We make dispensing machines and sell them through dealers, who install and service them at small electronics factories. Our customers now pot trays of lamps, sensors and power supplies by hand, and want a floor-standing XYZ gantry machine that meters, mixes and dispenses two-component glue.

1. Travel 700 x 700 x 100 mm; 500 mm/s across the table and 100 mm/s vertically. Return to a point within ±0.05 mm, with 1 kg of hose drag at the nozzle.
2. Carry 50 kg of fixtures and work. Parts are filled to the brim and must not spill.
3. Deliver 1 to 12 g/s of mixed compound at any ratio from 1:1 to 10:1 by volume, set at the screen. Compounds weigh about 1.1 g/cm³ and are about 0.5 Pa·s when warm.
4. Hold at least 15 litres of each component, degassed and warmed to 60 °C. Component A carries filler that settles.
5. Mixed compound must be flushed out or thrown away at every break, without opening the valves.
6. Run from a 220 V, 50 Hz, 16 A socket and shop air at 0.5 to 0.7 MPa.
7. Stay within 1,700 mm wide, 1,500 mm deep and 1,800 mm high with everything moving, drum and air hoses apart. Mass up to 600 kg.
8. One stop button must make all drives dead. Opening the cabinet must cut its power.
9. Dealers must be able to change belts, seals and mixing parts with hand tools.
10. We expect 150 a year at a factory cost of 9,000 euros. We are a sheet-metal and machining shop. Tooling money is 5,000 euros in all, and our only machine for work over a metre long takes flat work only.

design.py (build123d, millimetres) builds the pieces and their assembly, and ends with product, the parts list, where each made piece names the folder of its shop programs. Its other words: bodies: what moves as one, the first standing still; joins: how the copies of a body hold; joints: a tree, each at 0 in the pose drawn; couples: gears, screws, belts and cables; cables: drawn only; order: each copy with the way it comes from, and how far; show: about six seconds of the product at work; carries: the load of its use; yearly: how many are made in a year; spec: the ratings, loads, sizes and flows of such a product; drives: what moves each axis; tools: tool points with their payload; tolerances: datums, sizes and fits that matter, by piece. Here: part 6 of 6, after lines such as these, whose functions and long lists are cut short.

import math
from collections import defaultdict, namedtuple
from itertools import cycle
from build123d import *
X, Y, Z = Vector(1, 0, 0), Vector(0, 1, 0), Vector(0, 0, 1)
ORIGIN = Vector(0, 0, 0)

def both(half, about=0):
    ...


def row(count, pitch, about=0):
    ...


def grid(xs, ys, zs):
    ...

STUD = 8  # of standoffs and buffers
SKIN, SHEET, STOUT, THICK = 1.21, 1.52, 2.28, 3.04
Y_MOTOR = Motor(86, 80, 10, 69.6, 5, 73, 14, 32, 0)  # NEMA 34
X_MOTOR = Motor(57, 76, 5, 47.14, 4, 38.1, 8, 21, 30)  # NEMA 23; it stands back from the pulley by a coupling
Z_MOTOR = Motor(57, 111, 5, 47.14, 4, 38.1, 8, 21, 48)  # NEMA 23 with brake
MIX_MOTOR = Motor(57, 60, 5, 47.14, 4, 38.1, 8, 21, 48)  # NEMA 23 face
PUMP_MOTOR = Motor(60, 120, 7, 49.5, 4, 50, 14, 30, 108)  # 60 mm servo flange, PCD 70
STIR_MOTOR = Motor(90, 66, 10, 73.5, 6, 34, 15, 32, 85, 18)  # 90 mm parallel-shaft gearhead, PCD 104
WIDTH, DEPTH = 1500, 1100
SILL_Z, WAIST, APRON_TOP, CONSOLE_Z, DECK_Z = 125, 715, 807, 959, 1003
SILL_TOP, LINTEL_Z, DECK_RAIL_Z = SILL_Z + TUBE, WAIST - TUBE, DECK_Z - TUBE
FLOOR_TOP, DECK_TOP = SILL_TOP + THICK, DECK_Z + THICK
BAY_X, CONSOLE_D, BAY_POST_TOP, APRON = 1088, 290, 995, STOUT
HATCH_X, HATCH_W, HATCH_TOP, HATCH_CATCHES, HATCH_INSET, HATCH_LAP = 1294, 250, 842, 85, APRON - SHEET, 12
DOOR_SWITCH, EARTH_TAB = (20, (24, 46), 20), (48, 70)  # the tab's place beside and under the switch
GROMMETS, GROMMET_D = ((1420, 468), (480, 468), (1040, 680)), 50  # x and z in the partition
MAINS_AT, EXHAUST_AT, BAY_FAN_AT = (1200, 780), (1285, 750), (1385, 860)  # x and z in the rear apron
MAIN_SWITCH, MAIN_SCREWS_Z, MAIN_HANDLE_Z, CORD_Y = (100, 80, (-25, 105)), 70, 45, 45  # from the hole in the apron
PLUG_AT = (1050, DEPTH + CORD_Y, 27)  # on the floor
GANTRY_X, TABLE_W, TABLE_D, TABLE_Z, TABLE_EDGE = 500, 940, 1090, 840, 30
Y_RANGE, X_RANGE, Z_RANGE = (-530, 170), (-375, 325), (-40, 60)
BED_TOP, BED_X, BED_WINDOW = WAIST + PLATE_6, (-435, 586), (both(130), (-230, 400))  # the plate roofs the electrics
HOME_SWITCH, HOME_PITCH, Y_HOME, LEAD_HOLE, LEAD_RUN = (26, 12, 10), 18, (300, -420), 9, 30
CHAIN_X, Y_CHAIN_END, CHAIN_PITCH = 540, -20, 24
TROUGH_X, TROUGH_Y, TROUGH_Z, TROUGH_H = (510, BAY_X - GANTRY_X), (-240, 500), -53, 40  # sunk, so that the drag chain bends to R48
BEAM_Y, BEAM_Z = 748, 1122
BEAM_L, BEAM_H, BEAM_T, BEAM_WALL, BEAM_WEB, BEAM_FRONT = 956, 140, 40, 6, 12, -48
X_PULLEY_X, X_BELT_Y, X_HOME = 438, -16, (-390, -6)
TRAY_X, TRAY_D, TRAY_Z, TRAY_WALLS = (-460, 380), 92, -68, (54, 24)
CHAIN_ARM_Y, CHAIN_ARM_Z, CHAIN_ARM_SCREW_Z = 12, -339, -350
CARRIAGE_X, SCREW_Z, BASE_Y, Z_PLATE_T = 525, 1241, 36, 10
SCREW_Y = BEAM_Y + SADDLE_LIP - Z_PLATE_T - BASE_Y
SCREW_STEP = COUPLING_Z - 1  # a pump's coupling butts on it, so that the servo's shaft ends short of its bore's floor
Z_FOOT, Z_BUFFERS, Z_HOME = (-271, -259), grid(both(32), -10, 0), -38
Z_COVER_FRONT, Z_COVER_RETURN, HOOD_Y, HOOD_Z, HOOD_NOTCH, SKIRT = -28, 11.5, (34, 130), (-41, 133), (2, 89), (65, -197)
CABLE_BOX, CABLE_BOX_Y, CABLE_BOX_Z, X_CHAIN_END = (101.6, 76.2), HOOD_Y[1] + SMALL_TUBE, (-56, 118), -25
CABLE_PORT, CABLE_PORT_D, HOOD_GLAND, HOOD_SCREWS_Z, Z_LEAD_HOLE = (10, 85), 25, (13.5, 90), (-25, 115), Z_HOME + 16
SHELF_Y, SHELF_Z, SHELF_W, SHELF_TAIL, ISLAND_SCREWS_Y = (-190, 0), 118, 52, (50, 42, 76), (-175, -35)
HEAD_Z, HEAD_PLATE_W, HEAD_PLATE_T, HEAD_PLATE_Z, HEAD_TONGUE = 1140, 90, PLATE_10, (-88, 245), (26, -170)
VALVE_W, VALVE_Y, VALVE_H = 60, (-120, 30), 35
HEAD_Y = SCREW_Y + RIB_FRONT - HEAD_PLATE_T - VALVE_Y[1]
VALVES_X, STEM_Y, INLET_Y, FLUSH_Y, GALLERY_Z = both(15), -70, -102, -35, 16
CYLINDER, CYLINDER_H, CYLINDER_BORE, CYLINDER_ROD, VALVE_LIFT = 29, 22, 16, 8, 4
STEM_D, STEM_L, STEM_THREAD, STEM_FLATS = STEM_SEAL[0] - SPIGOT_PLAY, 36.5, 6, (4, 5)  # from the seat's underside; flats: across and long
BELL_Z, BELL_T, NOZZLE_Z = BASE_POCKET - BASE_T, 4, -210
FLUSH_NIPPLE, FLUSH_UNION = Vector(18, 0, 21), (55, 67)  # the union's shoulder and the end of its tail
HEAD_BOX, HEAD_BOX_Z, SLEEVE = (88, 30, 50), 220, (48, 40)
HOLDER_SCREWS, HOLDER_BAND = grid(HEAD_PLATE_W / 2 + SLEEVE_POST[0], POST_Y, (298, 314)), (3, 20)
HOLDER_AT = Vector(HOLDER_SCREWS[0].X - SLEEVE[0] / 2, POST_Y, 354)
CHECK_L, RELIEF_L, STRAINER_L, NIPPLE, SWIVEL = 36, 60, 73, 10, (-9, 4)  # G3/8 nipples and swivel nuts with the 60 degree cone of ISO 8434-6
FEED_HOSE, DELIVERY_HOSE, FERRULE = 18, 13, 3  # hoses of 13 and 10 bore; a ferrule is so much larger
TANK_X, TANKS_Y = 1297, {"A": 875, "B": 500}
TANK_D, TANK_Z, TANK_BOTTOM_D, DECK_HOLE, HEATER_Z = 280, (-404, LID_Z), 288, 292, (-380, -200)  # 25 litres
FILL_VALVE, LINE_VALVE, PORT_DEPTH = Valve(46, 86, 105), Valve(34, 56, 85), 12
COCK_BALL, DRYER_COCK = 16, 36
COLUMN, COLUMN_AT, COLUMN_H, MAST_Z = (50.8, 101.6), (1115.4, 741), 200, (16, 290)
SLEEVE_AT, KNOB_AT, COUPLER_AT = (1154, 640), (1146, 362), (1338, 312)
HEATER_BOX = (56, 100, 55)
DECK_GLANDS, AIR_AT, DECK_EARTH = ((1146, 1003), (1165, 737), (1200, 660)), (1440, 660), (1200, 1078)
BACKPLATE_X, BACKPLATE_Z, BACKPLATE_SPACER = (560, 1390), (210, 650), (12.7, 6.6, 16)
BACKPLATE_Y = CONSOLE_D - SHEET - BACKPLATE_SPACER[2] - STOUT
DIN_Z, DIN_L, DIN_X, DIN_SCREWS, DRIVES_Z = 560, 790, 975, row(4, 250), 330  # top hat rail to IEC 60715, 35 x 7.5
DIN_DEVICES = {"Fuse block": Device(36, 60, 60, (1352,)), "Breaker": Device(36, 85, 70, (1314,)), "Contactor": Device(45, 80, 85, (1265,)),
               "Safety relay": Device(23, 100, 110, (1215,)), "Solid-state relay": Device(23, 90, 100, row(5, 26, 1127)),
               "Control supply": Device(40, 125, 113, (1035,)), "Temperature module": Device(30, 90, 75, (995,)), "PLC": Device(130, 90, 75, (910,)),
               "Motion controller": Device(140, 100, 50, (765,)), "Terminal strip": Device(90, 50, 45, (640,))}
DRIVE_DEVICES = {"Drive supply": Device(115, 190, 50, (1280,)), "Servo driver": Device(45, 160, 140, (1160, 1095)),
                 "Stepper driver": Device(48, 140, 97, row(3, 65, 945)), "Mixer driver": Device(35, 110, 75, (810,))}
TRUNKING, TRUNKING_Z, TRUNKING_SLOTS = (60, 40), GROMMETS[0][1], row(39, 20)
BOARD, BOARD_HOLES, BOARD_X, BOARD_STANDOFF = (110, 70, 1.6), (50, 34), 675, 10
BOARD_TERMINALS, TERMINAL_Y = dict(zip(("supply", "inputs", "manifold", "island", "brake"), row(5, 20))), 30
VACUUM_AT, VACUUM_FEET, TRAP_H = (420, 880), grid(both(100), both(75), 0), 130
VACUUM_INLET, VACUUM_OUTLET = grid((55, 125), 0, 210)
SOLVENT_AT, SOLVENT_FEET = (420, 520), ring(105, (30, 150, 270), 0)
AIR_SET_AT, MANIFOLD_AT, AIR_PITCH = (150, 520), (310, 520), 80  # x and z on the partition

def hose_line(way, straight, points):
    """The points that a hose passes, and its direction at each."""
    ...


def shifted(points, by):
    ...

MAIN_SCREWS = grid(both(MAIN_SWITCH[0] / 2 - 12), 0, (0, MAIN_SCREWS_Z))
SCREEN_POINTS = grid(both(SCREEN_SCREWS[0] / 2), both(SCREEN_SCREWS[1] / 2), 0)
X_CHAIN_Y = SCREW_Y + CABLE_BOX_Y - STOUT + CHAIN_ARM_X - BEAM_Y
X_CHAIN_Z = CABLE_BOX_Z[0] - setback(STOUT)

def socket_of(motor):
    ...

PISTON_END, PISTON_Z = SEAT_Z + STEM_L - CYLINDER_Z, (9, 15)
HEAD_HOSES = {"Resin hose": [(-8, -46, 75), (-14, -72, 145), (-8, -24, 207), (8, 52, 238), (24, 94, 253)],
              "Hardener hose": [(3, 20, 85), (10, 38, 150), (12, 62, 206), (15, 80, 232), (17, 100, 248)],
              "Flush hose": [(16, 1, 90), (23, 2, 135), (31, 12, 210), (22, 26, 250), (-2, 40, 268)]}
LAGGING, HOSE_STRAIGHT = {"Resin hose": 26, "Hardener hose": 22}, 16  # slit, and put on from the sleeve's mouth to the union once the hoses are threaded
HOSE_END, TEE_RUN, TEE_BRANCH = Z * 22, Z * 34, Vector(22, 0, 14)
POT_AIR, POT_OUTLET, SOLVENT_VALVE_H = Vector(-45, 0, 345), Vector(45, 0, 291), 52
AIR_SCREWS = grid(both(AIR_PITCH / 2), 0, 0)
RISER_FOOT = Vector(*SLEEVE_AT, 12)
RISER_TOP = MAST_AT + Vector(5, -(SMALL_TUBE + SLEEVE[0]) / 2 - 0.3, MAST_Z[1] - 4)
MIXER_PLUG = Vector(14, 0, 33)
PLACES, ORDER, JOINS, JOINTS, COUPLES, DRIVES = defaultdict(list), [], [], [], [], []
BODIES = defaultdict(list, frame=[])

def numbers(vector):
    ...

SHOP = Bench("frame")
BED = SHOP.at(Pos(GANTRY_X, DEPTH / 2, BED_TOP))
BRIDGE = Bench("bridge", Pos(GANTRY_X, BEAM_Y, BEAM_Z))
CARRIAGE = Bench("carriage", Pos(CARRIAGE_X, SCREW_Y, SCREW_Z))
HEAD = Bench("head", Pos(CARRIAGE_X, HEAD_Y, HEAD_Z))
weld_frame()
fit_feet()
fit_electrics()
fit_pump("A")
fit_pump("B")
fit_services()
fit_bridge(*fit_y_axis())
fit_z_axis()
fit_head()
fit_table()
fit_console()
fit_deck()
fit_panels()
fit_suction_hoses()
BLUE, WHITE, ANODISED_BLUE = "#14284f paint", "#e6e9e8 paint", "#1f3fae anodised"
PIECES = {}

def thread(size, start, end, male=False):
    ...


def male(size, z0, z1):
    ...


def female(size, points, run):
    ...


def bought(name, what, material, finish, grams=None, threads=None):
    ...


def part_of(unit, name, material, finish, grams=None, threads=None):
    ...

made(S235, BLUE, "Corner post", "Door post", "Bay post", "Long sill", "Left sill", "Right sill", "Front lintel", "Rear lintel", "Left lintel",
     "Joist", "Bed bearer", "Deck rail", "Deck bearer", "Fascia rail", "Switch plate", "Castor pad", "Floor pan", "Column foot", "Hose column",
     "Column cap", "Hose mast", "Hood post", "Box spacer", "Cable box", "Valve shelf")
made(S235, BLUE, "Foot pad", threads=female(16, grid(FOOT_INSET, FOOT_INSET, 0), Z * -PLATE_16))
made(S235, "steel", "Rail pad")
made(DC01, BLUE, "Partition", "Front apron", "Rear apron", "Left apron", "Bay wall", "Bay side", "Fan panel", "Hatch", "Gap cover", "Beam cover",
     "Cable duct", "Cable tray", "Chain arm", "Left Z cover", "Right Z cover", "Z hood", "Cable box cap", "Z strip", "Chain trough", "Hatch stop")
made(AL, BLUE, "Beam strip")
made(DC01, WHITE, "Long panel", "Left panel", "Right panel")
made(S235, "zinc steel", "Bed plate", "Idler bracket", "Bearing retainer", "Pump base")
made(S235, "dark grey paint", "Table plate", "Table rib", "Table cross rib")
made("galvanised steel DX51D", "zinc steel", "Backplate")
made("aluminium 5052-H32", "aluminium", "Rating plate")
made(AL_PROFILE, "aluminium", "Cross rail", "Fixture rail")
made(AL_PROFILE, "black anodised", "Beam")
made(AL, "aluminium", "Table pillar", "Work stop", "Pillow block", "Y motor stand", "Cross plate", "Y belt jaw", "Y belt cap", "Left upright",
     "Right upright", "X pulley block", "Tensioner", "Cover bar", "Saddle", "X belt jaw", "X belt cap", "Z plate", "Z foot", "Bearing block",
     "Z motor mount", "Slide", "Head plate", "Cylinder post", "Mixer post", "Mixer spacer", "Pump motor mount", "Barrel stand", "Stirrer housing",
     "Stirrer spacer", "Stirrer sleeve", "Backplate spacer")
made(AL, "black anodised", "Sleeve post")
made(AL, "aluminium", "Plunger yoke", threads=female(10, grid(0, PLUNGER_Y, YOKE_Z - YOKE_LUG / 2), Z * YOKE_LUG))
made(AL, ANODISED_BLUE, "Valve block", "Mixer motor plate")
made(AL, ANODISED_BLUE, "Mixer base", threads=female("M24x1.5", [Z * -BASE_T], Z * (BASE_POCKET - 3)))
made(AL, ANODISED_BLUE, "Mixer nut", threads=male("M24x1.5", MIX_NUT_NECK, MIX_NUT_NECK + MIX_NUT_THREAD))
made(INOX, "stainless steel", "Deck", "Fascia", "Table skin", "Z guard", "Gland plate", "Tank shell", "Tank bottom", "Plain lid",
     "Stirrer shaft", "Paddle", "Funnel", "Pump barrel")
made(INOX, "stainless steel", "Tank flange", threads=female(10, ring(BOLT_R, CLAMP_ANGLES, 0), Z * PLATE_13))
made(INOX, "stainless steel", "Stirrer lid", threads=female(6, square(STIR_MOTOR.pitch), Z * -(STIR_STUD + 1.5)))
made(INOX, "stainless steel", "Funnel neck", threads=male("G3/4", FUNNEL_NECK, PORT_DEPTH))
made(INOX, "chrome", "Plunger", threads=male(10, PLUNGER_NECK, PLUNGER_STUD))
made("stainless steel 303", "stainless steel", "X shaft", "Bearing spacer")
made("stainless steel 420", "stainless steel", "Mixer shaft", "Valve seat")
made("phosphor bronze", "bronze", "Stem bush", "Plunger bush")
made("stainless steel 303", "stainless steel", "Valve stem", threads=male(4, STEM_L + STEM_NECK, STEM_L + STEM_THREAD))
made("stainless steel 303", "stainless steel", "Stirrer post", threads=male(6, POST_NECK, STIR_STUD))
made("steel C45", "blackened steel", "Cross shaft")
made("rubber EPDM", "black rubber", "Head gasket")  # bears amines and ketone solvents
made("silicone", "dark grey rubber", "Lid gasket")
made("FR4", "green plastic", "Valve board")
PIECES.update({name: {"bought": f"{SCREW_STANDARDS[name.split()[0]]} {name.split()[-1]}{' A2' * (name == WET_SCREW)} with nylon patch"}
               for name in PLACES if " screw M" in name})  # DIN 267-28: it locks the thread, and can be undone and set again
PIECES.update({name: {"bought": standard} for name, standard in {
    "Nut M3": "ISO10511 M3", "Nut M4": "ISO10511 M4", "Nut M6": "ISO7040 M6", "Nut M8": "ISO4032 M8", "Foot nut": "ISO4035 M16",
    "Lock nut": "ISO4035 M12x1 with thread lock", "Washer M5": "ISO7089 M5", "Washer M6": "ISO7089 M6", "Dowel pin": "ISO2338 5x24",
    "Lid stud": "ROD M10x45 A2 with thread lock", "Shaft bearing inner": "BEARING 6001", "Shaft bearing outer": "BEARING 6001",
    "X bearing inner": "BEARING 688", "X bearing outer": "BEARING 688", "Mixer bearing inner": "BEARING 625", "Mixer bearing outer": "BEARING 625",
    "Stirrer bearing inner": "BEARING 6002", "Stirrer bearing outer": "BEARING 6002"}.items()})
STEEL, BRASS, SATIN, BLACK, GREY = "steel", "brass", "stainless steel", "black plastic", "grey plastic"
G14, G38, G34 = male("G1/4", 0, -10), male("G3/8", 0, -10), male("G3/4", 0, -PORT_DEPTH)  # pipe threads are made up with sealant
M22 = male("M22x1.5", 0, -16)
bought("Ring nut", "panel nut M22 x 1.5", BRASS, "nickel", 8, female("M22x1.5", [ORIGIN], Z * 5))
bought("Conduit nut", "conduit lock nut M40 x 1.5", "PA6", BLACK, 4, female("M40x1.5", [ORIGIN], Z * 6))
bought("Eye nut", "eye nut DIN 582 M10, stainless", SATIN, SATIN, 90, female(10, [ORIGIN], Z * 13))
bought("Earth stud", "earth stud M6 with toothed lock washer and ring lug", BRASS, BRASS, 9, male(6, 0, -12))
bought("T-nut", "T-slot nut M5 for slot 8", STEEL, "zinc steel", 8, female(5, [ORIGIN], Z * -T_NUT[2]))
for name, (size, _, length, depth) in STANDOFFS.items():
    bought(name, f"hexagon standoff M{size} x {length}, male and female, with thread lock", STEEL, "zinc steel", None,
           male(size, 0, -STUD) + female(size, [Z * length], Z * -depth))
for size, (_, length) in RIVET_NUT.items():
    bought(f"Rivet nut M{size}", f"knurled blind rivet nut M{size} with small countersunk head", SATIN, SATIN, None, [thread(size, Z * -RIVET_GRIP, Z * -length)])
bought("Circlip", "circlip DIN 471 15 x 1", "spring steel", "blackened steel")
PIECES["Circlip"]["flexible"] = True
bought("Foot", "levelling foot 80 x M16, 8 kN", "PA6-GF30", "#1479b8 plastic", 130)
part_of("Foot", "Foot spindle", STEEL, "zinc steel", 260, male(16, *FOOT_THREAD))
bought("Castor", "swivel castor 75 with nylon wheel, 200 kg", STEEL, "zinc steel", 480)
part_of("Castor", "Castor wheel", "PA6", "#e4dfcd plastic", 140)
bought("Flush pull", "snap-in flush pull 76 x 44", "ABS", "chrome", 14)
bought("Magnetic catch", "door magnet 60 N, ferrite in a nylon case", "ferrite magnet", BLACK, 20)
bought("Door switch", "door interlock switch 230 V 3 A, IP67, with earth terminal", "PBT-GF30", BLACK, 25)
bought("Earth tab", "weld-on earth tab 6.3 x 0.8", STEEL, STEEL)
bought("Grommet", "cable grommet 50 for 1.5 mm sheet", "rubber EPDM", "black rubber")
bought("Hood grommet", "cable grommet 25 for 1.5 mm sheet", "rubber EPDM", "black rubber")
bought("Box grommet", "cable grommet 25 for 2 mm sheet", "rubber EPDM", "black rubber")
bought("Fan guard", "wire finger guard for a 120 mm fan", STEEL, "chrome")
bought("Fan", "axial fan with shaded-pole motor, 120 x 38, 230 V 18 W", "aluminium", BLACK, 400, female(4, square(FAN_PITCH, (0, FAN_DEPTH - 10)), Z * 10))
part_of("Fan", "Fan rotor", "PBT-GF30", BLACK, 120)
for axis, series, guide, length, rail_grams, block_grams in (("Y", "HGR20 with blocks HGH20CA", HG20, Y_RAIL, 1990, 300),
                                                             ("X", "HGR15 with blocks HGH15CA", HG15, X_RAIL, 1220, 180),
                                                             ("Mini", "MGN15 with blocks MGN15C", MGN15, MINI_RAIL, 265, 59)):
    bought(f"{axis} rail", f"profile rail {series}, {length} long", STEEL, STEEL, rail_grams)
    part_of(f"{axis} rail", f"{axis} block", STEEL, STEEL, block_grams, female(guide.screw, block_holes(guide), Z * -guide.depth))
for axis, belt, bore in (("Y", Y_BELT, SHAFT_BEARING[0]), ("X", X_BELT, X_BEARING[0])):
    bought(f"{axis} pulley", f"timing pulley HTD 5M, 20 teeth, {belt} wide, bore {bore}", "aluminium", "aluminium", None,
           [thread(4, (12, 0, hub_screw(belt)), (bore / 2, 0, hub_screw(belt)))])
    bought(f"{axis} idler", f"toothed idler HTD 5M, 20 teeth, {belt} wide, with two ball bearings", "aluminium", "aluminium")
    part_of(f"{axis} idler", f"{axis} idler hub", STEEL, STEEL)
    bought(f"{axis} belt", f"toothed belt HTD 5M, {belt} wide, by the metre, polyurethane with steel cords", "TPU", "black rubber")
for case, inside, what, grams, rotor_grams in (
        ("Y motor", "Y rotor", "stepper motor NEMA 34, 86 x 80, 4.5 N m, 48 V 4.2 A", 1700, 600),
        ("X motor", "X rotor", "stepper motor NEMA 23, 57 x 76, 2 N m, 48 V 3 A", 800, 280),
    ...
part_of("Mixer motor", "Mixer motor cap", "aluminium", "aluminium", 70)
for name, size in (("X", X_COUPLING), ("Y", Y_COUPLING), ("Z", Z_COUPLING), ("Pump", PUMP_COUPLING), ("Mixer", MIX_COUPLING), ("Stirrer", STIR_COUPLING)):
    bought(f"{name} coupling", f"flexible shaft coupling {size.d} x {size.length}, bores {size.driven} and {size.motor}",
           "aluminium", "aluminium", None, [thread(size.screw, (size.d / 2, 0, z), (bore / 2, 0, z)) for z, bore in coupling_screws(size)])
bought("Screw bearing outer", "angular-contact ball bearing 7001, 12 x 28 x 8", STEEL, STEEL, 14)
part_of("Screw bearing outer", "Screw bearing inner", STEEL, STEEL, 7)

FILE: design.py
bought("Ball screw", "ball screw 1610 with flanged nut and machined end", STEEL, STEEL, 400, male("M12x1", 20, SCREW_STEP))
part_of("Ball screw", "Ball nut", STEEL, STEEL, 220)
bought("Stem seal", "U-cup lip seal 5 x 11 x 4, EPDM", "rubber EPDM", "black rubber")
bought("Mixer seal", "spring-energised rotary seal 5 x 8 x 2.5, carbon-filled PTFE, 50 bar at 1 m/s", "PTFE", BLACK)
PIECES["Mixer seal"]["flexible"] = True
bought("Plunger seal", "U-cup rod seal 5/8 x 1 x 1/4, EPDM", "rubber EPDM", "black rubber")
bought("Stirrer seal", "rotary shaft seal 5/8 x 1-1/8 x 1/4, EPDM", "rubber EPDM", "black rubber")
bought("Y buffer", "rubber buffer 25 x 40 with stud M6", "rubber NR", "black rubber", 30, male(6, 0, -STUD))
bought("Small buffer", "rubber buffer 15 x 20 with stud M5", "rubber NR", "black rubber", 7, male(5, 0, -STUD))
bought("Home switch", "photoelectric home switch, reflective, 24 V", "PBT-GF30", BLACK, 10)
bought("Chain end", "end bracket of drag chain 16 x 38", "PA6", BLACK, 12)

bought("Valve cylinder", "compact air cylinder, bore 16, stroke 5, 6 bar, double acting with a 30 N retracting spring", "aluminium", "aluminium", 48)
part_of("Valve cylinder", "Valve piston", SATIN, SATIN, 14, female(4, [Z * PISTON_END], Z * (STEM_THREAD + 1.5)))
bought("Mixing tube", "disposable mixing tube 13 x 17 with bell, 30 bar", "PP", "#dfe8e0 plastic")
bought("Mixing element", "disposable mixing rotor 13", "PP", "#9fc7a8 plastic")
bought("Needle", "dispensing needle 14 gauge, Luer lock", SATIN, SATIN, 1)  # only the taper is drawn, without its locking lugs
bought("Hose union", "swivel hose union G1/4", BRASS, BRASS, 70, male("G1/4", 0, -8))
bought("Sample cock", "miniature ball cock G1/8 for ratio checks", BRASS, "chrome", 40, male("G1/8", 0, -7))
part_of("Sample cock", "Sample lever", SATIN, "#c8322d plastic", 5)
bought("Flush valve", "angle check valve G1/8", "aluminium", ANODISED_BLUE, 35, male("G1/8", 0, -7) + [thread("G1/8", FLUSH_NIPPLE - X * 8, FLUSH_NIPPLE, True)])
bought("Flush union", "swivel hose union G1/8", BRASS, BRASS, 60, female("G1/8", [Z * -7], Z * 7))
bought("Resin hose", "end of the braided PTFE hose 10 x 13, in slit lagging 26", "rubber EPDM", "black rubber", 160)
bought("Hardener hose", "end of the braided PTFE hose 10 x 13, in slit lagging 22", "rubber EPDM", "black rubber", 100)
bought("Flush hose", "end of the PTFE solvent hose 4 x 6, in a slip-on guard hose 13", "PTFE", "#dcdad2 plastic", 45)
bought("Head box", "die-cast junction box 88 x 50 x 30", "aluminium", "aluminium", 120)
bought("Heater box", "thermostat box 100 x 56 x 55 with capillary cut-out at 80 C and thermal fuse, for the hose heating", "ABS V0", "#d8d6c6 plastic", 220)
bought("Valve island", "valve island with two 5/2 solenoid valves, 24 V 3 W", "aluminium", "aluminium", 260)
part_of("Valve island", "Island solenoid", "aluminium", "#77787a plastic", 110)

for kind, size, metal, finish, grams in (("Fill", FILL_VALVE, BRASS, BRASS, 520), ("Line", LINE_VALVE, SATIN, SATIN, 260)):
    bought(f"{kind} valve", f"ball valve G3/4, {metal}, PTFE seats", metal, finish, grams, G34 + female("G3/4", [Z * size.height], Z * -(PORT_DEPTH + 1)))
    part_of(f"{kind} valve", f"{kind} lever", SATIN, "#1d3f8f plastic", 70)
bought("Hose elbow", "hose elbow G3/4 x 25, stainless", SATIN, SATIN, 190, G34)
bought("Hose clip", "worm-drive hose clip 25 to 40", SATIN, SATIN, 22)
bought("Lagging clip", "worm-drive hose clip 20 to 32", SATIN, SATIN, 20)
bought("Cable anchor", "screw-on cable tie mount with an M4 brass insert", "PA6", BLACK, None, female(4, [ORIGIN], Z * 8))
bought("Resin hose tie", "cable tie 4 x 150", "PA6", "white plastic")
bought("Hardener hose tie", "cable tie 4 x 120", "PA6", "white plastic")
bought("Rear suction hose", "wire-reinforced PVC suction hose 25 x 32, 1.5 m", "PVC", "clear", 620)
bought("Front suction hose", "wire-reinforced PVC suction hose 25 x 32, 1.8 m", "PVC", "clear", 760)
bought("Vent valve", "vent valve G1/4", SATIN, "#c8322d plastic", 30, G14)  # opened by hand on B to dispense; knob and body are one piece
bought("Level switch", "capacitive level switch G1/4, 24 V", SATIN, SATIN, 60, G14)
bought("Overfill switch", "capacitive level switch G1/4, probe 120 long, 24 V", SATIN, SATIN, 90, G14)
bought("Dryer cock", "miniature ball cock G1/4, male and female", BRASS, "chrome", 50, G14 + female("G1/4", [Z * DRYER_COCK], Z * -11))
part_of("Dryer cock", "Dryer lever", SATIN, "#c8322d plastic", 5)
bought("Vacuum cock", "miniature vacuum ball cock G1/4, male and female", SATIN, SATIN, 50, G14 + female("G1/4", [Z * DRYER_COCK], Z * -11))
part_of("Vacuum cock", "Vacuum lever", SATIN, "#c8322d plastic", 5)
bought("Vacuum gauge", "vacuum gauge 40, G1/4", SATIN, SATIN, 80, G14)
bought("Vacuum fitting", "push-in fitting G1/4 x 8", SATIN, SATIN, 25, G14)
bought("Air dryer", "desiccant breather G1/4 on a stand pipe", "PC", "#e9e6d6 plastic", 420, G14)
part_of("Air dryer", "Dryer cap", "PA6", BLACK, 25)
bought("Strainer", "Y strainer G3/4 with nipple G3/8, stainless", SATIN, SATIN, 340, G34 + male("G3/8", STRAINER_L - NIPPLE, STRAINER_L))
for kind, way in (("Inlet", "from"), ("Outlet", "to")):
    bought(f"{kind} check valve", f"spring ball check valve G3/8, flow {way} the nipple, stainless", SATIN, SATIN, 90, G38 + male("G3/8", CHECK_L - NIPPLE, CHECK_L))
SWIVEL_NUT = female("G3/8", [Z * SWIVEL[0]], Z * -SWIVEL[0])
bought("Hose tee", "run tee G3/8 with swivel nut, stainless", SATIN, SATIN, 110,
       SWIVEL_NUT + [thread("G3/8", end - way * NIPPLE, end, True) for end, way in ((TEE_RUN, Z), (TEE_BRANCH, X))])
bought("Feed hose end", "swaged hose end 13 with swivel nut G3/8, stainless", SATIN, SATIN, 55, SWIVEL_NUT)
bought("Delivery hose end", "swaged hose end 10 with swivel nut G3/8, stainless", SATIN, SATIN, 45, SWIVEL_NUT)
bought("Relief valve", "in-line relief valve G3/8 with swivel nut, opens at 22 bar, stainless", SATIN, SATIN, 180, SWIVEL_NUT + male("G3/8", RELIEF_L - NIPPLE, RELIEF_L))
bought("Bleed valve", "bleed valve G1/8 with hose nipple, stainless", SATIN, SATIN, 18, male("G1/8", 0, -8))
bought("Tank heater", "self-adhesive heating band 220 V 500 W with Pt100, thermostat and thermal fuse", "silicone", "#b5502d rubber", 450)
bought("Vacuum pump", "rotary vane vacuum pump 220 V 370 W on rubber mounts", "cast iron", "dark grey paint", 12000, female("G1/4", [VACUUM_INLET], Z * -12))
bought("Liquid trap", "vacuum liquid trap G1/4 with float shut-off", "PC", "clear", 180, G14)
bought("Solvent tank", "solvent pressure pot 5 litres, stainless, with regulator at 2 bar, gauge and safety valve at 4 bar", SATIN, SATIN, 4900,
       female("G1/4", [POT_OUTLET], Z * -12))
bought("Solvent valve", "solenoid valve G1/4, normally closed, stainless with EPDM seals, potted coil 24 V 3 W", SATIN, SATIN, 210, G14)
bought("Air set", "air filter and regulator G1/4 with gauge and pressure switch 24 V", "aluminium", GREY, 710, female(4, AIR_SCREWS, Y * 9))
bought("Solenoid manifold", "manifold with two solenoid valves 24 V 3 W for vacuum and purge", "aluminium", GREY, 660, female(4, AIR_SCREWS, Y * 9))
bought("Conduit gland", "conduit gland M40", "PA6", BLACK, 35, male("M40x1.5", 0, -12))
bought("Sleeve riser", "corrugated hose sleeve 48", "PA6", "black rubber", 85)
bought("Sleeve tie", "cable tie 9 wide, 780 N", "PA6", BLACK)
bought("Sleeve holder", "heavy P-clip 48 x 20 with two holes for M5", STEEL, "blackened steel")
bought("Mixer connector", "panel socket M12 with angle plug, 8 poles, 60 V 6 A", "PA6", "#2447c8 plastic", 22, male("M12x1", 0, -9))
bought("Main switch", "enclosed two-pole main switch 230 V 25 A, IP65, lockable, with undervoltage release", "PC-ABS V0", GREY, 560,
       female(4, MAIN_SCREWS, Y * 9) + female("M22x1.5", [ORIGIN], Y * 14) + female("M22x1.5", grid(0, CORD_Y, MAIN_SWITCH[2][0]), Z * 14))
part_of("Main switch", "Main handle", "PA6", "#e0352f plastic", 25)
bought("Mains plug", "mains plug IEC 60309, 230 V 16 A, with earth", "PA6", "#2f6fc0 plastic", 120)
bought("Quick coupler", "air quick coupler for 8 mm tube", STEEL, "chrome", 90)

bought("Stop switch", "emergency stop button 22 mm, two NC contacts, 24 V", "PA6", BLACK, 45, M22)
part_of("Stop switch", "Stop button", "PA6", "#e0352f plastic", 15)
for kind, colour, finish in (("Reset", "yellow", "#e8b04a plastic"), ("Start", "green", "#2f9a5c plastic")):
    bought(f"{kind} switch", f"push button 22 mm, {colour}, spring return, 24 V", "PA6", BLACK, 30, M22)
    part_of(f"{kind} switch", f"{kind} button", "PA6", finish, 4)
bought("Key switch", "key switch 22 mm, 24 V", "zinc", "chrome", 70, M22)  # key and lock are one piece
bought("Legend plate", "legend plate holder 22 mm", "ABS", BLACK)
bought("Regulator", "panel needle valve M22 with star knob, for the flushing air", "PA6", BLACK, 90, M22)  # knob and body are one piece
bought("Cable gland", "cable gland M22 with strain relief", "PA6", BLACK, 12, male("M22x1.5", 0, -12))
bought("Air inlet", "bulkhead push-in union M22 for 8 mm tube", BRASS, "nickel", 50, male("M22x1.5", 0, -12))
bought("Exhaust union", "bulkhead union M22 for 8 mm tube, to the shop's extraction", BRASS, "nickel", 50, male("M22x1.5", 0, -12))
bought("Touchscreen", "touchscreen panel 7 inch, 24 V 8 W, with brass inserts M4", "ABS", "#8b8e98 plastic", 520, female(4, SCREEN_POINTS, Z * 6))
part_of("Touchscreen", "Touchscreen glass", "PC", "#5d6578 plastic", 60)
bought("DIN rail", "top hat rail 35 x 7.5", STEEL, "zinc steel")
bought("Trunking", "slotted wiring duct 40 x 60", "PVC", GREY)
for name, what, finish, grams in (
        ("Breaker", "two-pole circuit breaker (fuse) C16 with 30 mA earth-leakage trip, 230 V", "white plastic", 220),
        ("Fuse block", "six fuse terminals 230 V with fuses 5 x 20: T4 A for each heater and the vacuum pump, T1 A for the rest", GREY, 120),
        ("Contactor", "contactor 18 A, coil 24 V", GREY, 380),
        ("Safety relay", "two-channel safety relay 24 V with manual reset, feedback loop and signal contacts", "#e5c21f plastic", 200),
        ("Solid-state relay", "solid-state relay 230 V 10 A", BLACK, 180),
        ("Control supply", "switching power supply 230 V to 24 V 5 A", "aluminium", 600),
        ("PLC", "PLC with 24 inputs, 16 outputs and two pulse outputs, 24 V 8 W", GREY, 550),
        ("Temperature module", "PLC input module for four Pt100 sensors, 24 V 2 W", GREY, 150),
        ("Motion controller", "three-axis motion controller, 24 V 6 W", "dark grey plastic", 450),
        ("Terminal strip", "terminal strip with earth terminals", GREY, 250),
        ("Drive supply", "switching power supply 230 V to 48 V 10 A", "aluminium", 1300),
        ("Servo driver", "AC servo driver 220 V, 2.8 A, 8.5 A peak", BLACK, 1000),
        ("Stepper driver", "stepper motor driver 48 V 5.6 A, 10000 microsteps a turn", BLACK, 520),
        ("Mixer driver", "brushless motor driver 48 V 5 A", BLACK, 280)):
    bought(name, what, "PC-ABS V0", finish, grams)


# ---- Cables and hoses

CABLES = []
POWER, SIGNAL, EARTH, AIR, PTFE = "black rubber", "grey plastic", "#8fbf26 plastic", "#2f7fd0 plastic", "#dcdad2 plastic"
BEND = 3.1  # radius of a bend, in diameters


def carried(route):
    """Body and point for each point of a route; a name in the route is the body that carries the points after it."""
    body = "frame"
    for item in route:
        if isinstance(item, str):
            body = item
        else:
            yield body, Vector(item)


def cable(d, finish, *route, then=()):
    """A cable or hose that rounds each corner of its route."""
    corners, through = list(carried(route)), []
    ways = [(b - a).normalized() for (_, a), (_, b) in zip(corners, corners[1:])]
    for (body, at), come, go in zip(corners, [ways[0], *ways], [*ways, ways[-1]]):
        leg = BEND * d * math.tan(math.radians(come.get_angle(go)) / 2)
        through += [(body, at - come * leg, come)] * (leg > 0.5) + [(body, at + go * leg, go)]
    keep(d, finish, [*through, *then])


def even_curve(*route):
    bodies, at = zip(*carried(route))
    return list(zip(bodies, at, [(b - a).normalized() for a, b in zip([at[0], *at], [*at[1:], at[-1]])]))


def free_hose(d, finish, *route):
    keep(d, finish, even_curve(*route))


def keep(d, finish, through):
    CABLES.append({"d": d, "finish": finish, "through": [[body, numbers(at), numbers(way)] for body, at, way in through]})


def into(piece, at, way, run, copy=0):
    """The last two corners of a route that ends at a point of a piece, from the side way."""
    return [(PLACES[piece][copy] * Pos(Vector(at) + way * out)).position for out in (run, 0)]


def plug(piece, motor, run, copy=0):
    socket = Plane(socket_of(motor))
    return into(piece, socket.origin, socket.z_dir, run, copy)


def slots_at(device):
    """The slots of the trunking that a device's wires take in turn."""
    slots = [DIN_X + x for x in TRUNKING_SLOTS]
    if len(device.places) > 1:
        return cycle([min(slots, key=lambda x: abs(x - place)) for place in device.places])
    return cycle([x for x in slots if abs(x - device.places[0]) < device.w / 2 - 3])


SLOTS = {name: slots_at(device) for name, device in (DIN_DEVICES | DRIVE_DEVICES).items()}
LANES = cycle([(BACKPLATE_Y - y, TRUNKING_Z + z) for z in (-6, 0, 6) for y in (10, 16, 22, 28)])
OVERHEAD = 645  # height at which cables cross above the devices


def terminal(name, lane):
    """From a terminal of the panel into its lane of the trunking."""
    y, z = lane
    if name in BOARD_TERMINALS:
        x, front, top = BOARD_X + BOARD_TERMINALS[name], BACKPLATE_Y - BOARD_STANDOFF - BOARD[2] - 3, DRIVES_Z + TERMINAL_Y
        return [(x, front, top), (x, front, top + 20), (x, y, top + 65), (x, y, z)]
    x = next(SLOTS[name])
    return [(x, y, DIN_Z - DIN_DEVICES[name].h / 2 if name in DIN_DEVICES else DRIVES_Z + DRIVE_DEVICES[name].h / 2), (x, y, z)]


def from_above(name, x, y=25, height=OVERHEAD):
    """Down into the upper terminals of a device on the top hat rail."""
    return into(name, (x, -y, DIN_DEVICES[name].h / 2), Z, height - DIN_Z - DIN_DEVICES[name].h / 2)


def driver(name, copy, run):
    return into(name, Y * -(DRIVE_DEVICES[name].d + 10), -Y, run, copy)[::-1]


def to_wet_side(name, grommet, x, z):
    """From a terminal along the trunking to the place x, z in a grommet of the partition."""
    lane, end = next(LANES), DIN_X + (DIN_L / 2 - 20) * (-1) ** grommet
    x, z = GROMMETS[grommet][0] + x, TRUNKING_Z + z
    return [*terminal(name, lane), (end - 30 * (-1) ** grommet, *lane), (end, lane[0], z), (x, lane[0], z)], x, z


def wire_panel():
    """Mains, earth and the wiring of the backplate and console."""
    x, z, top = GROMMETS[0][0] + 12, TRUNKING_Z + 8, from_above("Breaker", 0, 32)
    inlet = Vector(MAINS_AT[0], DEPTH, MAINS_AT[1])
    cable(10, POWER, PLUG_AT, (inlet.X, *PLUG_AT[1:]), inlet + Vector(0, CORD_Y, MAIN_SWITCH[2][0] + 14))
    cable(10, POWER, inlet + Y * 14, inlet - Y * 62, (inlet.X, DEPTH - 62, z), (x, DEPTH - 62, z), (x, top[0].Y, z), (x, top[0].Y, OVERHEAD), *top)
    for source, finish, loads in (
            ("Breaker", POWER, ("Contactor", "Control supply", "Terminal strip", "Fuse block")),
            ("Contactor", POWER, ("Drive supply", *["Servo driver"] * 2, "Fuse block")),
            ("Fuse block", POWER, ["Solid-state relay"] * 5),
            ("Drive supply", POWER, (*["Stepper driver"] * 3, "Mixer driver")),
            ("Control supply", AIR, ("PLC", "Motion controller", "Safety relay", "Temperature module")),
            ("Safety relay", AIR, ("Contactor", "supply")),
            ("Safety relay", SIGNAL, ("Contactor", "PLC", "Motion controller")),
            ("Motion controller", SIGNAL, ("PLC", *["Stepper driver"] * 3)),
            ("PLC", SIGNAL, ("inputs", "Temperature module", "Stepper driver", "Mixer driver", *["Servo driver"] * 2, *["Solid-state relay"] * 5))):
        for load in loads:
            lane = next(LANES)
            start, end = terminal(source, lane), terminal(load, lane)
            while abs(start[-1][0] - end[-1][0]) < 20:
                end = terminal(load, lane)
            cable(3, finish, *start, *end[::-1])
    for k in range(2):
        lane, lug = next(LANES), into("Earth stud", (18, 0, 3.2), X, 24, k)
        cable(3, EARTH, *terminal("Terminal strip", lane), (BACKPLATE_X[0] - 10 * k, *lane), *lug)
    (route, x, z), lug = to_wet_side("Terminal strip", 0, 0, 14), into("Earth stud", (18, 0, 3.2), X, 24, 2)
    cable(3, EARTH, *route, (x, DEPTH - 48, z), (lug[0].X, DEPTH - 48, z), (lug[0].X, DEPTH - 48, WAIST + 100), lug[0] - Z * 80, *lug)
    lane, fan = next(LANES), into("Fan", (40, 60, 19), Y, 20)
    cable(3, POWER, *terminal("Fuse block", lane), (BACKPLATE_X[1], *lane), (fan[0].X, fan[0].Y, lane[1]), *fan)
    for d, piece, at, device, x in ((5, "Touchscreen", (-30, 0, -30), "PLC", 45), (4, "Touchscreen", (30, 0, -30), "Control supply", 0),
                                    (5, "Stop switch", Z * -45, "Safety relay", -5), (3, "Reset switch", Z * -45, "Safety relay", 5),
                                    (3, "Start switch", Z * -45, "PLC", 30), (3, "Key switch", Z * -45, "PLC", 15)):
        end = into(piece, at, -Z, 30)
        cable(d, SIGNAL, *end[::-1], (end[0].X, end[0].Y, OVERHEAD), *from_above(device, x))


def wire_doors():
    """The seven door switches, and from those of the panels and the hatch the push-on earth leads."""
    console, deck, front, rear, left, right, hatch = (into("Door switch", (0, 38, -DOOR_SWITCH[2]), -Z, 12, k) for k in range(7))
    cable(3, POWER, *from_above("Terminal strip", -30)[::-1], *front)
    cable(3, POWER, *from_above("Terminal strip", -15)[::-1], (HATCH_X, 80, OVERHEAD), (HATCH_X, 80, hatch[0].Z), *hatch)
    x, z = GROMMETS[2][0], GROMMETS[2][1] - 18
    for k, end in enumerate((left, rear, right), -1):
        start, lane = from_above("Terminal strip", 15 + 15 * k, 20 + 5 * k, z)[::-1], x + 5 * k
        cable(3, POWER, *start, (lane, start[1].Y, z), (lane, end[0].Y, z), (end[0].X, end[0].Y, OVERHEAD), end[1])
    for k in range(5):
        side = X if k < 4 else -X  # the hatch's switch is upside down
        cable(3, EARTH, *into("Earth tab", (0, 0.4, 12), Z, 24, k)[::-1], *into("Door switch", side * DOOR_SWITCH[0] / 2 + Vector(0, 38, -12), side, 24, k + 2))
    for cover, x, run, k in ((console, 6, 145, 6), (deck, -6, 25, 5)):  # looped in at the switches of the hatch and the right panel
        start = into("Door switch", (x, 38, -DOOR_SWITCH[2]), -Z, run, k)[::-1]
        cable(3, POWER, *start, (start[1].X, cover[0].Y, start[1].Z), (cover[0].X, cover[0].Y, start[1].Z), *cover)


CHAIN_MID, Y_LOOP, X_LOOP = 8, 939, 246
LOWER_RUN, UPPER_RUN = BED_TOP + TROUGH_Z + CHAIN_MID, BEAM_Z + CHAIN_ARM_Z - STOUT - CHAIN_MID
DUCT_X, RISE_Y = GANTRY_X + BEAM_L / 2 + 10, 165  # the cables rise to the trough at this y
TRAY_RUN, CARRIAGE_RUN = BEAM_Z + TRAY_Z + SHEET + CHAIN_MID, SCREW_Z + X_CHAIN_Z - CHAIN_MID


def y_chain(lane):
    x, cut = GANTRY_X + CHAIN_X + lane, 28
    return [(x, Y_LOOP - cut, LOWER_RUN), (x, Y_LOOP, LOWER_RUN + cut), (x, Y_LOOP, UPPER_RUN - cut), (x, Y_LOOP - cut, UPPER_RUN), "bridge"]


def x_chain(lane):
    y = BEAM_Y + X_CHAIN_Y + lane
    return [(X_LOOP, y, TRAY_RUN), (X_LOOP - 32, y, TRAY_RUN + 32), (X_LOOP - 32, y, CARRIAGE_RUN - 32), (X_LOOP, y, CARRIAGE_RUN), "carriage"]


def up_the_bridge(lane):
    """Through the partition's upper grommet, the Y drag chain and the duct behind the right upright."""
    x, z = GANTRY_X + CHAIN_X + lane, APRON_TOP - 10
    return [(x, RISE_Y, OVERHEAD), (x, RISE_Y + 60, LOWER_RUN), *y_chain(lane), (x, BEAM_Y - 40 - lane, UPPER_RUN), (DUCT_X + 12, BEAM_Y - 40 - lane, z),
            (DUCT_X + 12, BEAM_Y + 55, z), (DUCT_X, BEAM_Y + 85, z), (DUCT_X, BEAM_Y + 135 + lane, z), (DUCT_X, BEAM_Y + 135 + lane, TABLE_Z + 20)]


def along_the_tray(y):
    return [(DUCT_X, y, TRAY_RUN - 60), (DUCT_X, y, TRAY_RUN)]


def to_the_hood(lane, right, high):
    """On through the X drag chain and the cable box, to one of four places in the hood's port."""
    x, y, z = CARRIAGE_X + CABLE_PORT[0] + 3.5 * right, BEAM_Y + X_CHAIN_Y + lane, SCREW_Z + CABLE_PORT[1] + 3.5 * high
    return [*up_the_bridge(lane), *along_the_tray(y), *x_chain(lane), (x, y, CARRIAGE_RUN), (x, y, z)], x, z

def wire_gantry():
    def from_driver(name, copy):
        start = driver(name, copy, 135 - DRIVE_DEVICES[name].d)
        return [*start, (start[1].X, start[1].Y, OVERHEAD)]

    for lane in both(20.5):  # the side bands of the two drag chains
        x, y = GANTRY_X + CHAIN_X + lane, BEAM_Y + X_CHAIN_Y + lane
        cable(3, BLACK, (x, DEPTH / 2 + Y_CHAIN_END + 38, LOWER_RUN), *y_chain(lane), (x, BEAM_Y + CHAIN_ARM_Y + 38, UPPER_RUN))
        cable(3, BLACK, "bridge", (GANTRY_X - 38, y, TRAY_RUN), *x_chain(lane), (CARRIAGE_X + X_CHAIN_END - 38, y, CARRIAGE_RUN))
    end, x, z = plug("Y motor", Y_MOTOR, 210), GROMMETS[2][0] + 8, GROMMETS[2][1] + 8
    cable(6, POWER, *from_driver("Stepper driver", 2), (x, RISE_Y, OVERHEAD), (x, RISE_Y + 60, z), (x, CONSOLE_D + 40, z),
          (end[0].X, CONSOLE_D + 140, LOWER_RUN), (end[0].X, end[0].Y, LOWER_RUN), *end)
    end = plug("X motor", X_MOTOR, DUCT_X - GANTRY_X - X_PULLEY_X - X_MOTOR.frame / 2)
    cable(6, POWER, *from_driver("Stepper driver", 1), *up_the_bridge(1), (DUCT_X, end[0].Y, TRAY_RUN - 60), *end)
    (route, x, z), end = to_the_hood(8, -1, 1), plug("Z motor", Z_MOTOR, 25)
    cable(6, POWER, *from_driver("Stepper driver", 0), *route, (x, SCREW_Y + HOOD_Y[1] - 15, z), *end)
    (route, x, z), gland = to_the_hood(15, 1, -1), CARRIAGE.point((*HOOD_GLAND, HOOD_Z[1] + 50))
    cable(6, POWER, *from_driver("Mixer driver", 0), *route, (x, SCREW_Y + HOOD_Y[1] - 12, z), *into("Mixer connector", Z * -9, -Z, 34))
    start = into("Mixer connector", MIXER_PLUG, X, 19)[::-1]
    cable(6, POWER, "carriage", *start, start[1] - Z * 133, "head", *plug("Mixer motor", MIX_MOTOR, 30))
    lane, (route, x, z), end = next(LANES), to_the_hood(-5, 1, 1), into("Valve island", (-SHELF_W / 2, -25, SHELF_Z + 10), Y, 90)
    cable(4, SIGNAL, *terminal("island", lane), (BACKPLATE_X[0], *lane), (BACKPLATE_X[0], lane[0] - 40, OVERHEAD), *route, (x, gland.Y + 3, z),
          gland + Y * 3, (end[0].X, gland.Y + 3, gland.Z), *end)
    lane, (route, x, z), end = next(LANES), to_the_hood(-17, 0, 2), into("Z motor", (0, Z_MOTOR.frame / 2, Z_MOTOR.socket + 9), Y, 25)
    cable(3, SIGNAL, *terminal("brake", lane), (BACKPLATE_X[0] - 8, *lane), (BACKPLATE_X[0] - 8, lane[0] - 40, OVERHEAD), *route,
          (x, SCREW_Y + HOOD_Y[1] - 8, z), (end[0].X - 12, SCREW_Y + HOOD_GLAND[1], z + 12), *end)
    route, x, z = to_the_hood(-9.5, -1, -1)
    cable(3, SIGNAL, *from_above("Motion controller", 50)[::-1], *route, (x, SCREW_Y + 70, z), CARRIAGE.point((0, 70, Z_LEAD_HOLE)),
          *into("Home switch", (0, HOME_SWITCH[1] / 2, 7), Y, Z_LEAD_HOLE - Z_HOME - HOME_SWITCH[1] / 2, 4))
    y, end = BEAM_Y + BEAM_T + 14, into("Home switch", (HOME_SWITCH[0] / 2, 0, 6), X, LEAD_RUN - HOME_SWITCH[0] / 2, 3)
    cable(3, SIGNAL, *from_above("Motion controller", 35)[::-1], *up_the_bridge(-13), *along_the_tray(y), (end[0].X, y, TRAY_RUN), (end[0].X, y, end[0].Z), *end)
    end = into("Home switch", (-HOME_SWITCH[0] / 2, 0, 6), -X, LEAD_RUN - HOME_SWITCH[0] / 2, 2)
    cable(3, SIGNAL, *from_above("Motion controller", 20)[::-1], (end[0].X, end[0].Y, OVERHEAD), *end)


def to_heater_box(gland, height):
    """Up from a place in a gland of the deck."""
    return into("Heater box", (HEATER_BOX[0] / 2, gland.Y - COLUMN_AT[1], height), X, gland.X - COLUMN_AT[0] - HEATER_BOX[0] / 2)


def wire_wet_side():
    """Pumps, stirrer, heaters and their sensors, level switches, fan and solenoids."""
    for k in range(2):
        start, end, x, z = driver("Servo driver", k, 28), plug("Pump motor", PUMP_MOTOR, 40, k), GROMMETS[0][0] - 4 + 8 * k, TRUNKING_Z - 16
        cable(7, POWER, *start, (x, start[1].Y, z), (x, CONSOLE_D + 35 + 8 * k, z), (end[0].X, CONSOLE_D + 35 + 8 * k, z), (end[0].X, end[0].Y, z), end[1])
    for k in range(2):
        (route, x, z), end = to_wet_side("Solid-state relay", 0, -15 + 6 * k, -6), into("Tank heater", (0, -TANK_D / 2 - 2.5, 14), -Y, 22, k)
        cable(5, POWER, *route, (x, end[0].Y, z), (end[0].X, end[0].Y, z + 60), *end)
        (route, x, z), end = to_wet_side("Temperature module", 0, 7 + 4 * k, -1), into("Tank heater", (0, -TANK_D / 2 - 2.5, 30), -Y, 22, k)
        cable(3, SIGNAL, *route, (x, end[0].Y, z), (end[0].X + 12, end[0].Y, z + 70), *end)
        (route, x, z), end = to_wet_side("PLC", 0, -2 + 4 * k, -6), into("Level switch", Z * 22, Z, 40, k)
        cable(3, SIGNAL, *route, (x, end[0].Y, z), *end)
        (route, x, z), end = to_wet_side("PLC", 0, 7 + 4 * k, -6), into("Home switch", (0, HOME_SWITCH[1] / 2, 7), Y, 10, k)
        side = end[0] + Vector(0, 52, 18)
        cable(3, SIGNAL, *route, (x, side.Y, z), (side.X, side.Y, z), side, *end)
    for d, finish, name, place, gland, by, end in (
            (5, POWER, "Solid-state relay", (-14, 3), 0, -2, into("Stirrer motor", (48, 16, STIR_MOTOR.socket), Y, 50)),
            (3, SIGNAL, "PLC", (-7, 2), 0, 3, into("Overfill switch", Z * 22, Z, 45, 0)),
            (3, SIGNAL, "PLC", (-2, 2), 2, 4, into("Overfill switch", Z * 22, Z, 45, 1))):
        (route, x, z), at = to_wet_side(name, 0, *place), Vector(DECK_GLANDS[gland]) + Y * by
        cable(d, finish, *route, (x, at.Y, z), at + Z * z, at + Z * (DECK_TOP + 60), *end)
    for finish, name, place, by, height in ((POWER, "Solid-state relay", (-6, 10), (1.6, 4), 30), (SIGNAL, "Temperature module", (3, 7), (4.3, 2.2), 42)):
        (route, x, z), at = to_wet_side(name, 0, *place), Vector(DECK_GLANDS[1]) + Vector(by)
        cable(3, finish, *route, (x, at.Y, z), at + Z * z, *to_heater_box(at, height))
    lane, x, z, end = next(LANES), GROMMETS[0][0] + 16, TRUNKING_Z - 3, into("Fan", (40, -60, 19), -Y, 40, 1)
    cable(3, POWER, *terminal("Fuse block", lane), (BACKPLATE_X[1] - 10, *lane), (x, lane[0], z), (x, DEPTH - 54, z), (x, DEPTH - 54, WAIST + 15), *end)
    (route, x, z), end = to_wet_side("Solid-state relay", 1, 5, 0), into("Vacuum pump", (-80, 0, 195), Z, 50)
    cable(5, POWER, *route, (x, CONSOLE_D + 40, z), (x + 70, SOLVENT_AT[1], z), (end[0].X, end[0].Y, z), end[1])
    (route, x, z), end = to_wet_side("manifold", 1, -6, 0), into("Solenoid manifold", (37, 40, 50), X, 40)
    cable(4, SIGNAL, *route, (x, end[0].Y, z), *end)
    (route, x, z), end = to_wet_side("manifold", 1, 0, 8), into("Solvent valve", (32, -11, 23), -Y, 60)
    cable(3, SIGNAL, *route, (x, CONSOLE_D + 40, z), *end)
    (route, x, z), end = to_wet_side("PLC", 1, 0, -8), into("Air set", (24, 42, 45), Y, 40)
    cable(3, SIGNAL, *route, (x, end[0].Y, z), *end)


RISER = shifted([RISER_FOOT + Z * 40, RISER_TOP - Z * 40, RISER_TOP], Z * DECK_TOP)
IN_THE_HOLDER = [HEAD.point(HOLDER_AT + Y * y) for y in (55, HOLDER_BAND[1] / 2, -HOLDER_BAND[1] / 2)]
# 1250 of sleeve between the mast and the head, of which the front left corner takes 1210
SLEEVE_SPAN = ((1148, 668, 1370), (1145, 732, 1436), (1126, 812, 1483), (1072, 918, 1499), (990, 1020, 1497), (895, 1074, 1490), (790, 1056, 1487),
               (712, 968, 1490), "head", (590, 764, 1496), *IN_THE_HOLDER)
PURGE_TUBE = ((548, 560, 1503), (536, 485, 1472), (526, 436, 1418), (520, 424, 1368), (506, 450, 1326), (484, 458, 1282), (475, 442, 1220))
ISLAND_TUBE = ((545, 596, 1478), (517, 564, 1455), "carriage", (476, 540, 1450), (447, 570, 1450))  # bowed, for the stroke of Z
COUPLER_TUBE = ((1400, 312, 1017), (1460, 320, 1018), (1520, 378, 1020), (1547, 450, 1028), (1541, 538, 1040), (1505, 606, 1066), (1470, 638, 1078), (1449, 653, 1070))


def through_the_sleeve(d, finish, route, x, y, end):
    """A line that rises into the sleeve, keeps its place x, y in the bundle, and leaves it at the head."""
    place, inside = Vector(x, y), []
    for body, at, way in even_curve(*RISER, *SLEEVE_SPAN):
        place = (place - way * place.dot(way)).normalized() * place.length
        inside.append((body, at + place, way))
    cable(d, finish, *route, *(Vector(*SLEEVE_AT, z) + Vector(x, y) for z in (Vector(route[-1]).Z, DECK_TOP)),
          then=[*inside[:-2], *end])


def from_the_mouth(*route):
    return even_curve("head", IN_THE_HOLDER[0], *route)[1:]


def lay_hoses():
    """Resin, solvent, vacuum and air."""
    def tail(piece):
        points, ways = hose_line(Z, HOSE_STRAIGHT, HEAD_HOSES[piece])
        return even_curve("head", *into(piece, points[-1], ways[-1], 1))[1:]

    def hose_into(kind, copy, run):
        return into(f"{kind} hose end", HOSE_END, Z, run, copy)

    def manifold(k, run):
        return into("Solenoid manifold", (row(7, 13)[k], 12, 30), Z, run)[::-1]

    high, swing = OVERHEAD - MANIFOLD_AT[1] - 30, BEND * FEED_HOSE + 1
    for k, x in enumerate(both(-DELIVERY_HOSE / 2)):
        far_inlet, feed, far_outlet, near_inlet, near_outlet = range(5 * k, 5 * k + 5)  # the hose ends, in the order of fitting
        delivery, spill, relief = range(3 * k, 3 * k + 3)
        for first, second, run in ((k - 2, feed, 28), (far_inlet, near_inlet, swing), (far_outlet, near_outlet, swing)):
            cable(FEED_HOSE, PTFE, *hose_into("Feed", first, run)[::-1], *hose_into("Feed", second, run))
        cable(DELIVERY_HOSE, PTFE, *hose_into("Delivery", relief, swing)[::-1], *hose_into("Delivery", spill, swing + RELIEF_L))
        through_the_sleeve(DELIVERY_HOSE, PTFE, hose_into("Delivery", delivery, 60 + 20 * k)[::-1], x, 0, tail(list(HEAD_HOSES)[k]))
        start, at, end = manifold(6 - k, high), Vector(DECK_GLANDS[1 + k]) - Y * 1.5, into("Vacuum fitting", Z * 24, Z, 50, k)
        cable(8, "clear", *start, (start[1].X, at.Y + 30 * k, OVERHEAD), at + Z * OVERHEAD, at + Z * end[0].Z, *end)
    end = into("Liquid trap", Z * TRAP_H, Z, 60)
    cable(8, "clear", *manifold(4, high), (end[0].X, end[0].Y, OVERHEAD - 40), end[1])
    start, end = into("Vacuum pump", VACUUM_OUTLET, Z, 220)[::-1], into("Exhaust union", Z * -12, -Z, 60)
    cable(8, "clear", *start, (start[1].X, end[0].Y, start[1].Z), (end[0].X, end[0].Y, start[1].Z), *end)
    cable(6, AIR, *manifold(3, high - 30), *into("Solvent tank", POT_AIR, Z, 50))  # from the unswitched gallery
    through_the_sleeve(6, PTFE, into("Solvent valve", Z * SOLVENT_VALVE_H, Z, 40)[::-1], -3.2, -10.5, tail("Flush hose"))
    island = into("Valve island", (-8, -40, SHELF_Z + 20), Z, 50)
    through_the_sleeve(6, POWER, [*manifold(2, high - 15), (MANIFOLD_AT[0], SLEEVE_AT[1] + 8, OVERHEAD - 15)], 3.2, 10.5,
                       from_the_mouth(*ISLAND_TUBE, *island))
    start, end = manifold(1, high + 12), into("Regulator", (-3.5, -3.5, -45), -Z, 30)
    cable(6, AIR, *start, (start[1].X, end[0].Y, start[1].Z), (end[0].X, end[0].Y, start[1].Z), end[1])
    start = into("Regulator", (3.5, 3.5, -45), -Z, 70)[::-1]
    through_the_sleeve(6, "white plastic", [*start, (BAY_X + 55, TANKS_Y["B"], start[1].Z)], 3.2, -10.5,
                       from_the_mouth(*PURGE_TUBE, *into("Flush union", Z * FLUSH_UNION[1], Z, 22, 1)))
    at = Vector(DECK_GLANDS[1]) + Vector(-1.6, 4)  # the heating cable of the resin hoses
    through_the_sleeve(3, POWER, [*to_heater_box(at, 16)[::-1], at + Z * (DECK_RAIL_Z - 40)], -3, 10,
                       from_the_mouth((560, 592, 1472), *into("Head box", (38, HEAD_BOX[2] / 2, 15), Y, 30)))
    inlet, end = into("Air inlet", Z * 26, Z, 18), into("Air set", (-50, 28, 0), -X, 32)
    free_hose(8, "clear", *COUPLER_TUBE, *inlet)
    cable(8, AIR, inlet[1], (*AIR_AT, end[0].Z), (end[0].X, AIR_AT[1], end[0].Z), *end)
    cable(8, AIR, into("Air set", (50, 12, 0), X, 0)[1], into("Solenoid manifold", (-50, 12, 0), -X, 0)[1])
    keep(SLEEVE[0], POWER, [even_curve(*RISER)[-1], *even_curve(RISER[-1], *SLEEVE_SPAN)[1:]])
    for y, (k, port, run) in zip(row(4, 10, -110), ((0, 16, 12.5), (0, 6, 17), (1, 16, 12.5), (1, 6, 17))):  # bowed forward, for the stroke of Z
        start, end = into("Valve island", (0, y, SHELF_Z + 10), X, 14)[::-1], into("Valve cylinder", (0, CYLINDER / 2 + 6, port), Y, run, k)
        cable(4, POWER, "carriage", *start, start[1] - Vector(0, 64, 50), "head", end[0] + Z * (44 - port), *end)


wire_panel()
wire_doors()
wire_gantry()
wire_wet_side()
lay_hoses()


def potting_pass(x, y):
    """Tanks open, down, a bead round a 250 x 200 frame at 2 : 1, and up again. The pumps deliver both ways, so they move only with the twin valve open."""
    corners = [(x + 250, y, 20), (x + 250, y + 200, 0), (x, y + 200, -20), (x, y, 0)]
    return [{"move": {"X": x, "Y": y, "Z": 20, "outlet valve A": 90, "outlet valve B": 90, "dryer cock": 90}, "seconds": 1.2},
            {"move": {"Z": Z_RANGE[0] + 5}, "seconds": 0.6},
            {"move": {"valve A": VALVE_LIFT, "valve B": VALVE_LIFT}, "seconds": 0.1},
            *({"move": {"X": cx, "Y": cy, "pump A": stroke, "pump B": stroke / 2,
                        "mixer": 1080 * (k + 1), "stirrer": 90 * (k + 1), "fan": 720 * (k + 1), "bay fan": 720 * (k + 1)}, "seconds": 0.6}
              for k, (cx, cy, stroke) in enumerate(corners)),
            {"move": {"valve A": 0, "valve B": 0, "Z": 0}, "seconds": 0.4},
            {"move": {"X": X_RANGE[1] - 45, "Y": -100}, "seconds": 1.2},
            {"move": {"X": 0, "Y": 0}, "seconds": 0.7}]


product = {
    "name": "XYZ gantry glue dispensing machine",
    "yearly": 150,
    "pieces": PIECES,
    "bodies": dict(BODIES),
    "joins": JOINS,
    "joints": JOINTS,
    "couples": COUPLES,
    "drives": DRIVES,
    "tools": [{"on": "Needle-1", "at": [CARRIAGE_X, HEAD_Y, HEAD_Z + NOZZLE_Z], "payload_kg": 1}],  # hose drag and resin, beside the head itself
    # 220 V 16 A: mains cord, main switch, breaker with earth-leakage trip; to the 24 V supply, the contactor and, through a fuse, the two fans.
    # The seven door switches lie in series with the main switch's undervoltage release, by two more cores of its cable:
    #   a panel, the hatch, the console or the deck that is taken off trips it, the whole cabinet is dead, and it can't be closed again until all are on.
    # 220 V switched: contactor; to the 48 V supply, both servo drivers (8.5 A peak) and the fuse block, which feeds, through five
    #   solid-state relays, the two tank heaters (2.3 A each), the stirrer, the hose heating (a 60 W tape) and the vacuum pump.
    # The PLC holds each tank and the hoses at the console's setting, by a Pt100 on each; the hose tape's cut-out is in the heater box.
    # Earth: terminal strip; to a stud each on backplate, frame and deck, a tab on each panel, and in a core of every motor and heater cable.
    # 48 V 10 A: drive supply; to the stepper drivers of Y (4.2 A), X and Z (3 A each) and the mixer driver (1.5 A, 4 A peak).
    # 24 V 5 A: control supply; to PLC, temperature module, motion controller, touchscreen, safety relay, valve board, home and level switches.
    # Each motor has its own cable from its driver; the pump cables also carry the encoders' pairs.
    # The gantry's home switches go to the motion controller; those of the pumps, the level and air pressure switches, key and start go to the PLC.
    # The valve board switches the Z brake, the valve island on the carriage, the solvent valve and the solenoid manifold.
    # The stop button opens both channels of the safety relay, which drops the contactor and the valve board's 24 V:
    #   drives and heaters are dead, the twin valve shuts and the Z brake closes. Its signal contacts end the programs of PLC and
    #   motion controller and clear their outputs. Reset only restores the power, if the contactor's mirror contact has closed:
    #   the brake lifts on the Z driver's ready signal, and nothing moves until start is pressed, which homes the axes first.
    "cables": CABLES,
    "order": ORDER,
    "show": potting_pass(-300, -450),
    # The pin holes are reamed in line once the bridge is squared; the programs ream them piece by piece
    "tolerances": {"together": [[upright, member] for upright in ("Left upright", "Right upright") for member in ("Beam", "Cross plate")]},
    "carries": [{"on": ["Table skin-1"], "newtons": 500}],
    # The watts are those of dispensing, without the heaters. Each pump's relief valve spills to its tank side at 22 bar.
    "spec": {"grams": 460000, "volts": 220, "watts": 1200, "hot": {"Tank heater-1": 80, "Tank heater-2": 80},
             "flows": [{"of": "epoxy resin", "bar": 20, "in": numbers(HEAD.point((x, INLET_Y, VALVE_H + 10))), "out": numbers(HEAD.point(Z * (NOZZLE_Z + 3))),
                        "open": {f"valve {which}": VALVE_LIFT}, "shut": {f"valve {which}": 0}, "bore": 1.5} for which, x in zip("AB", VALVES_X)]},
}
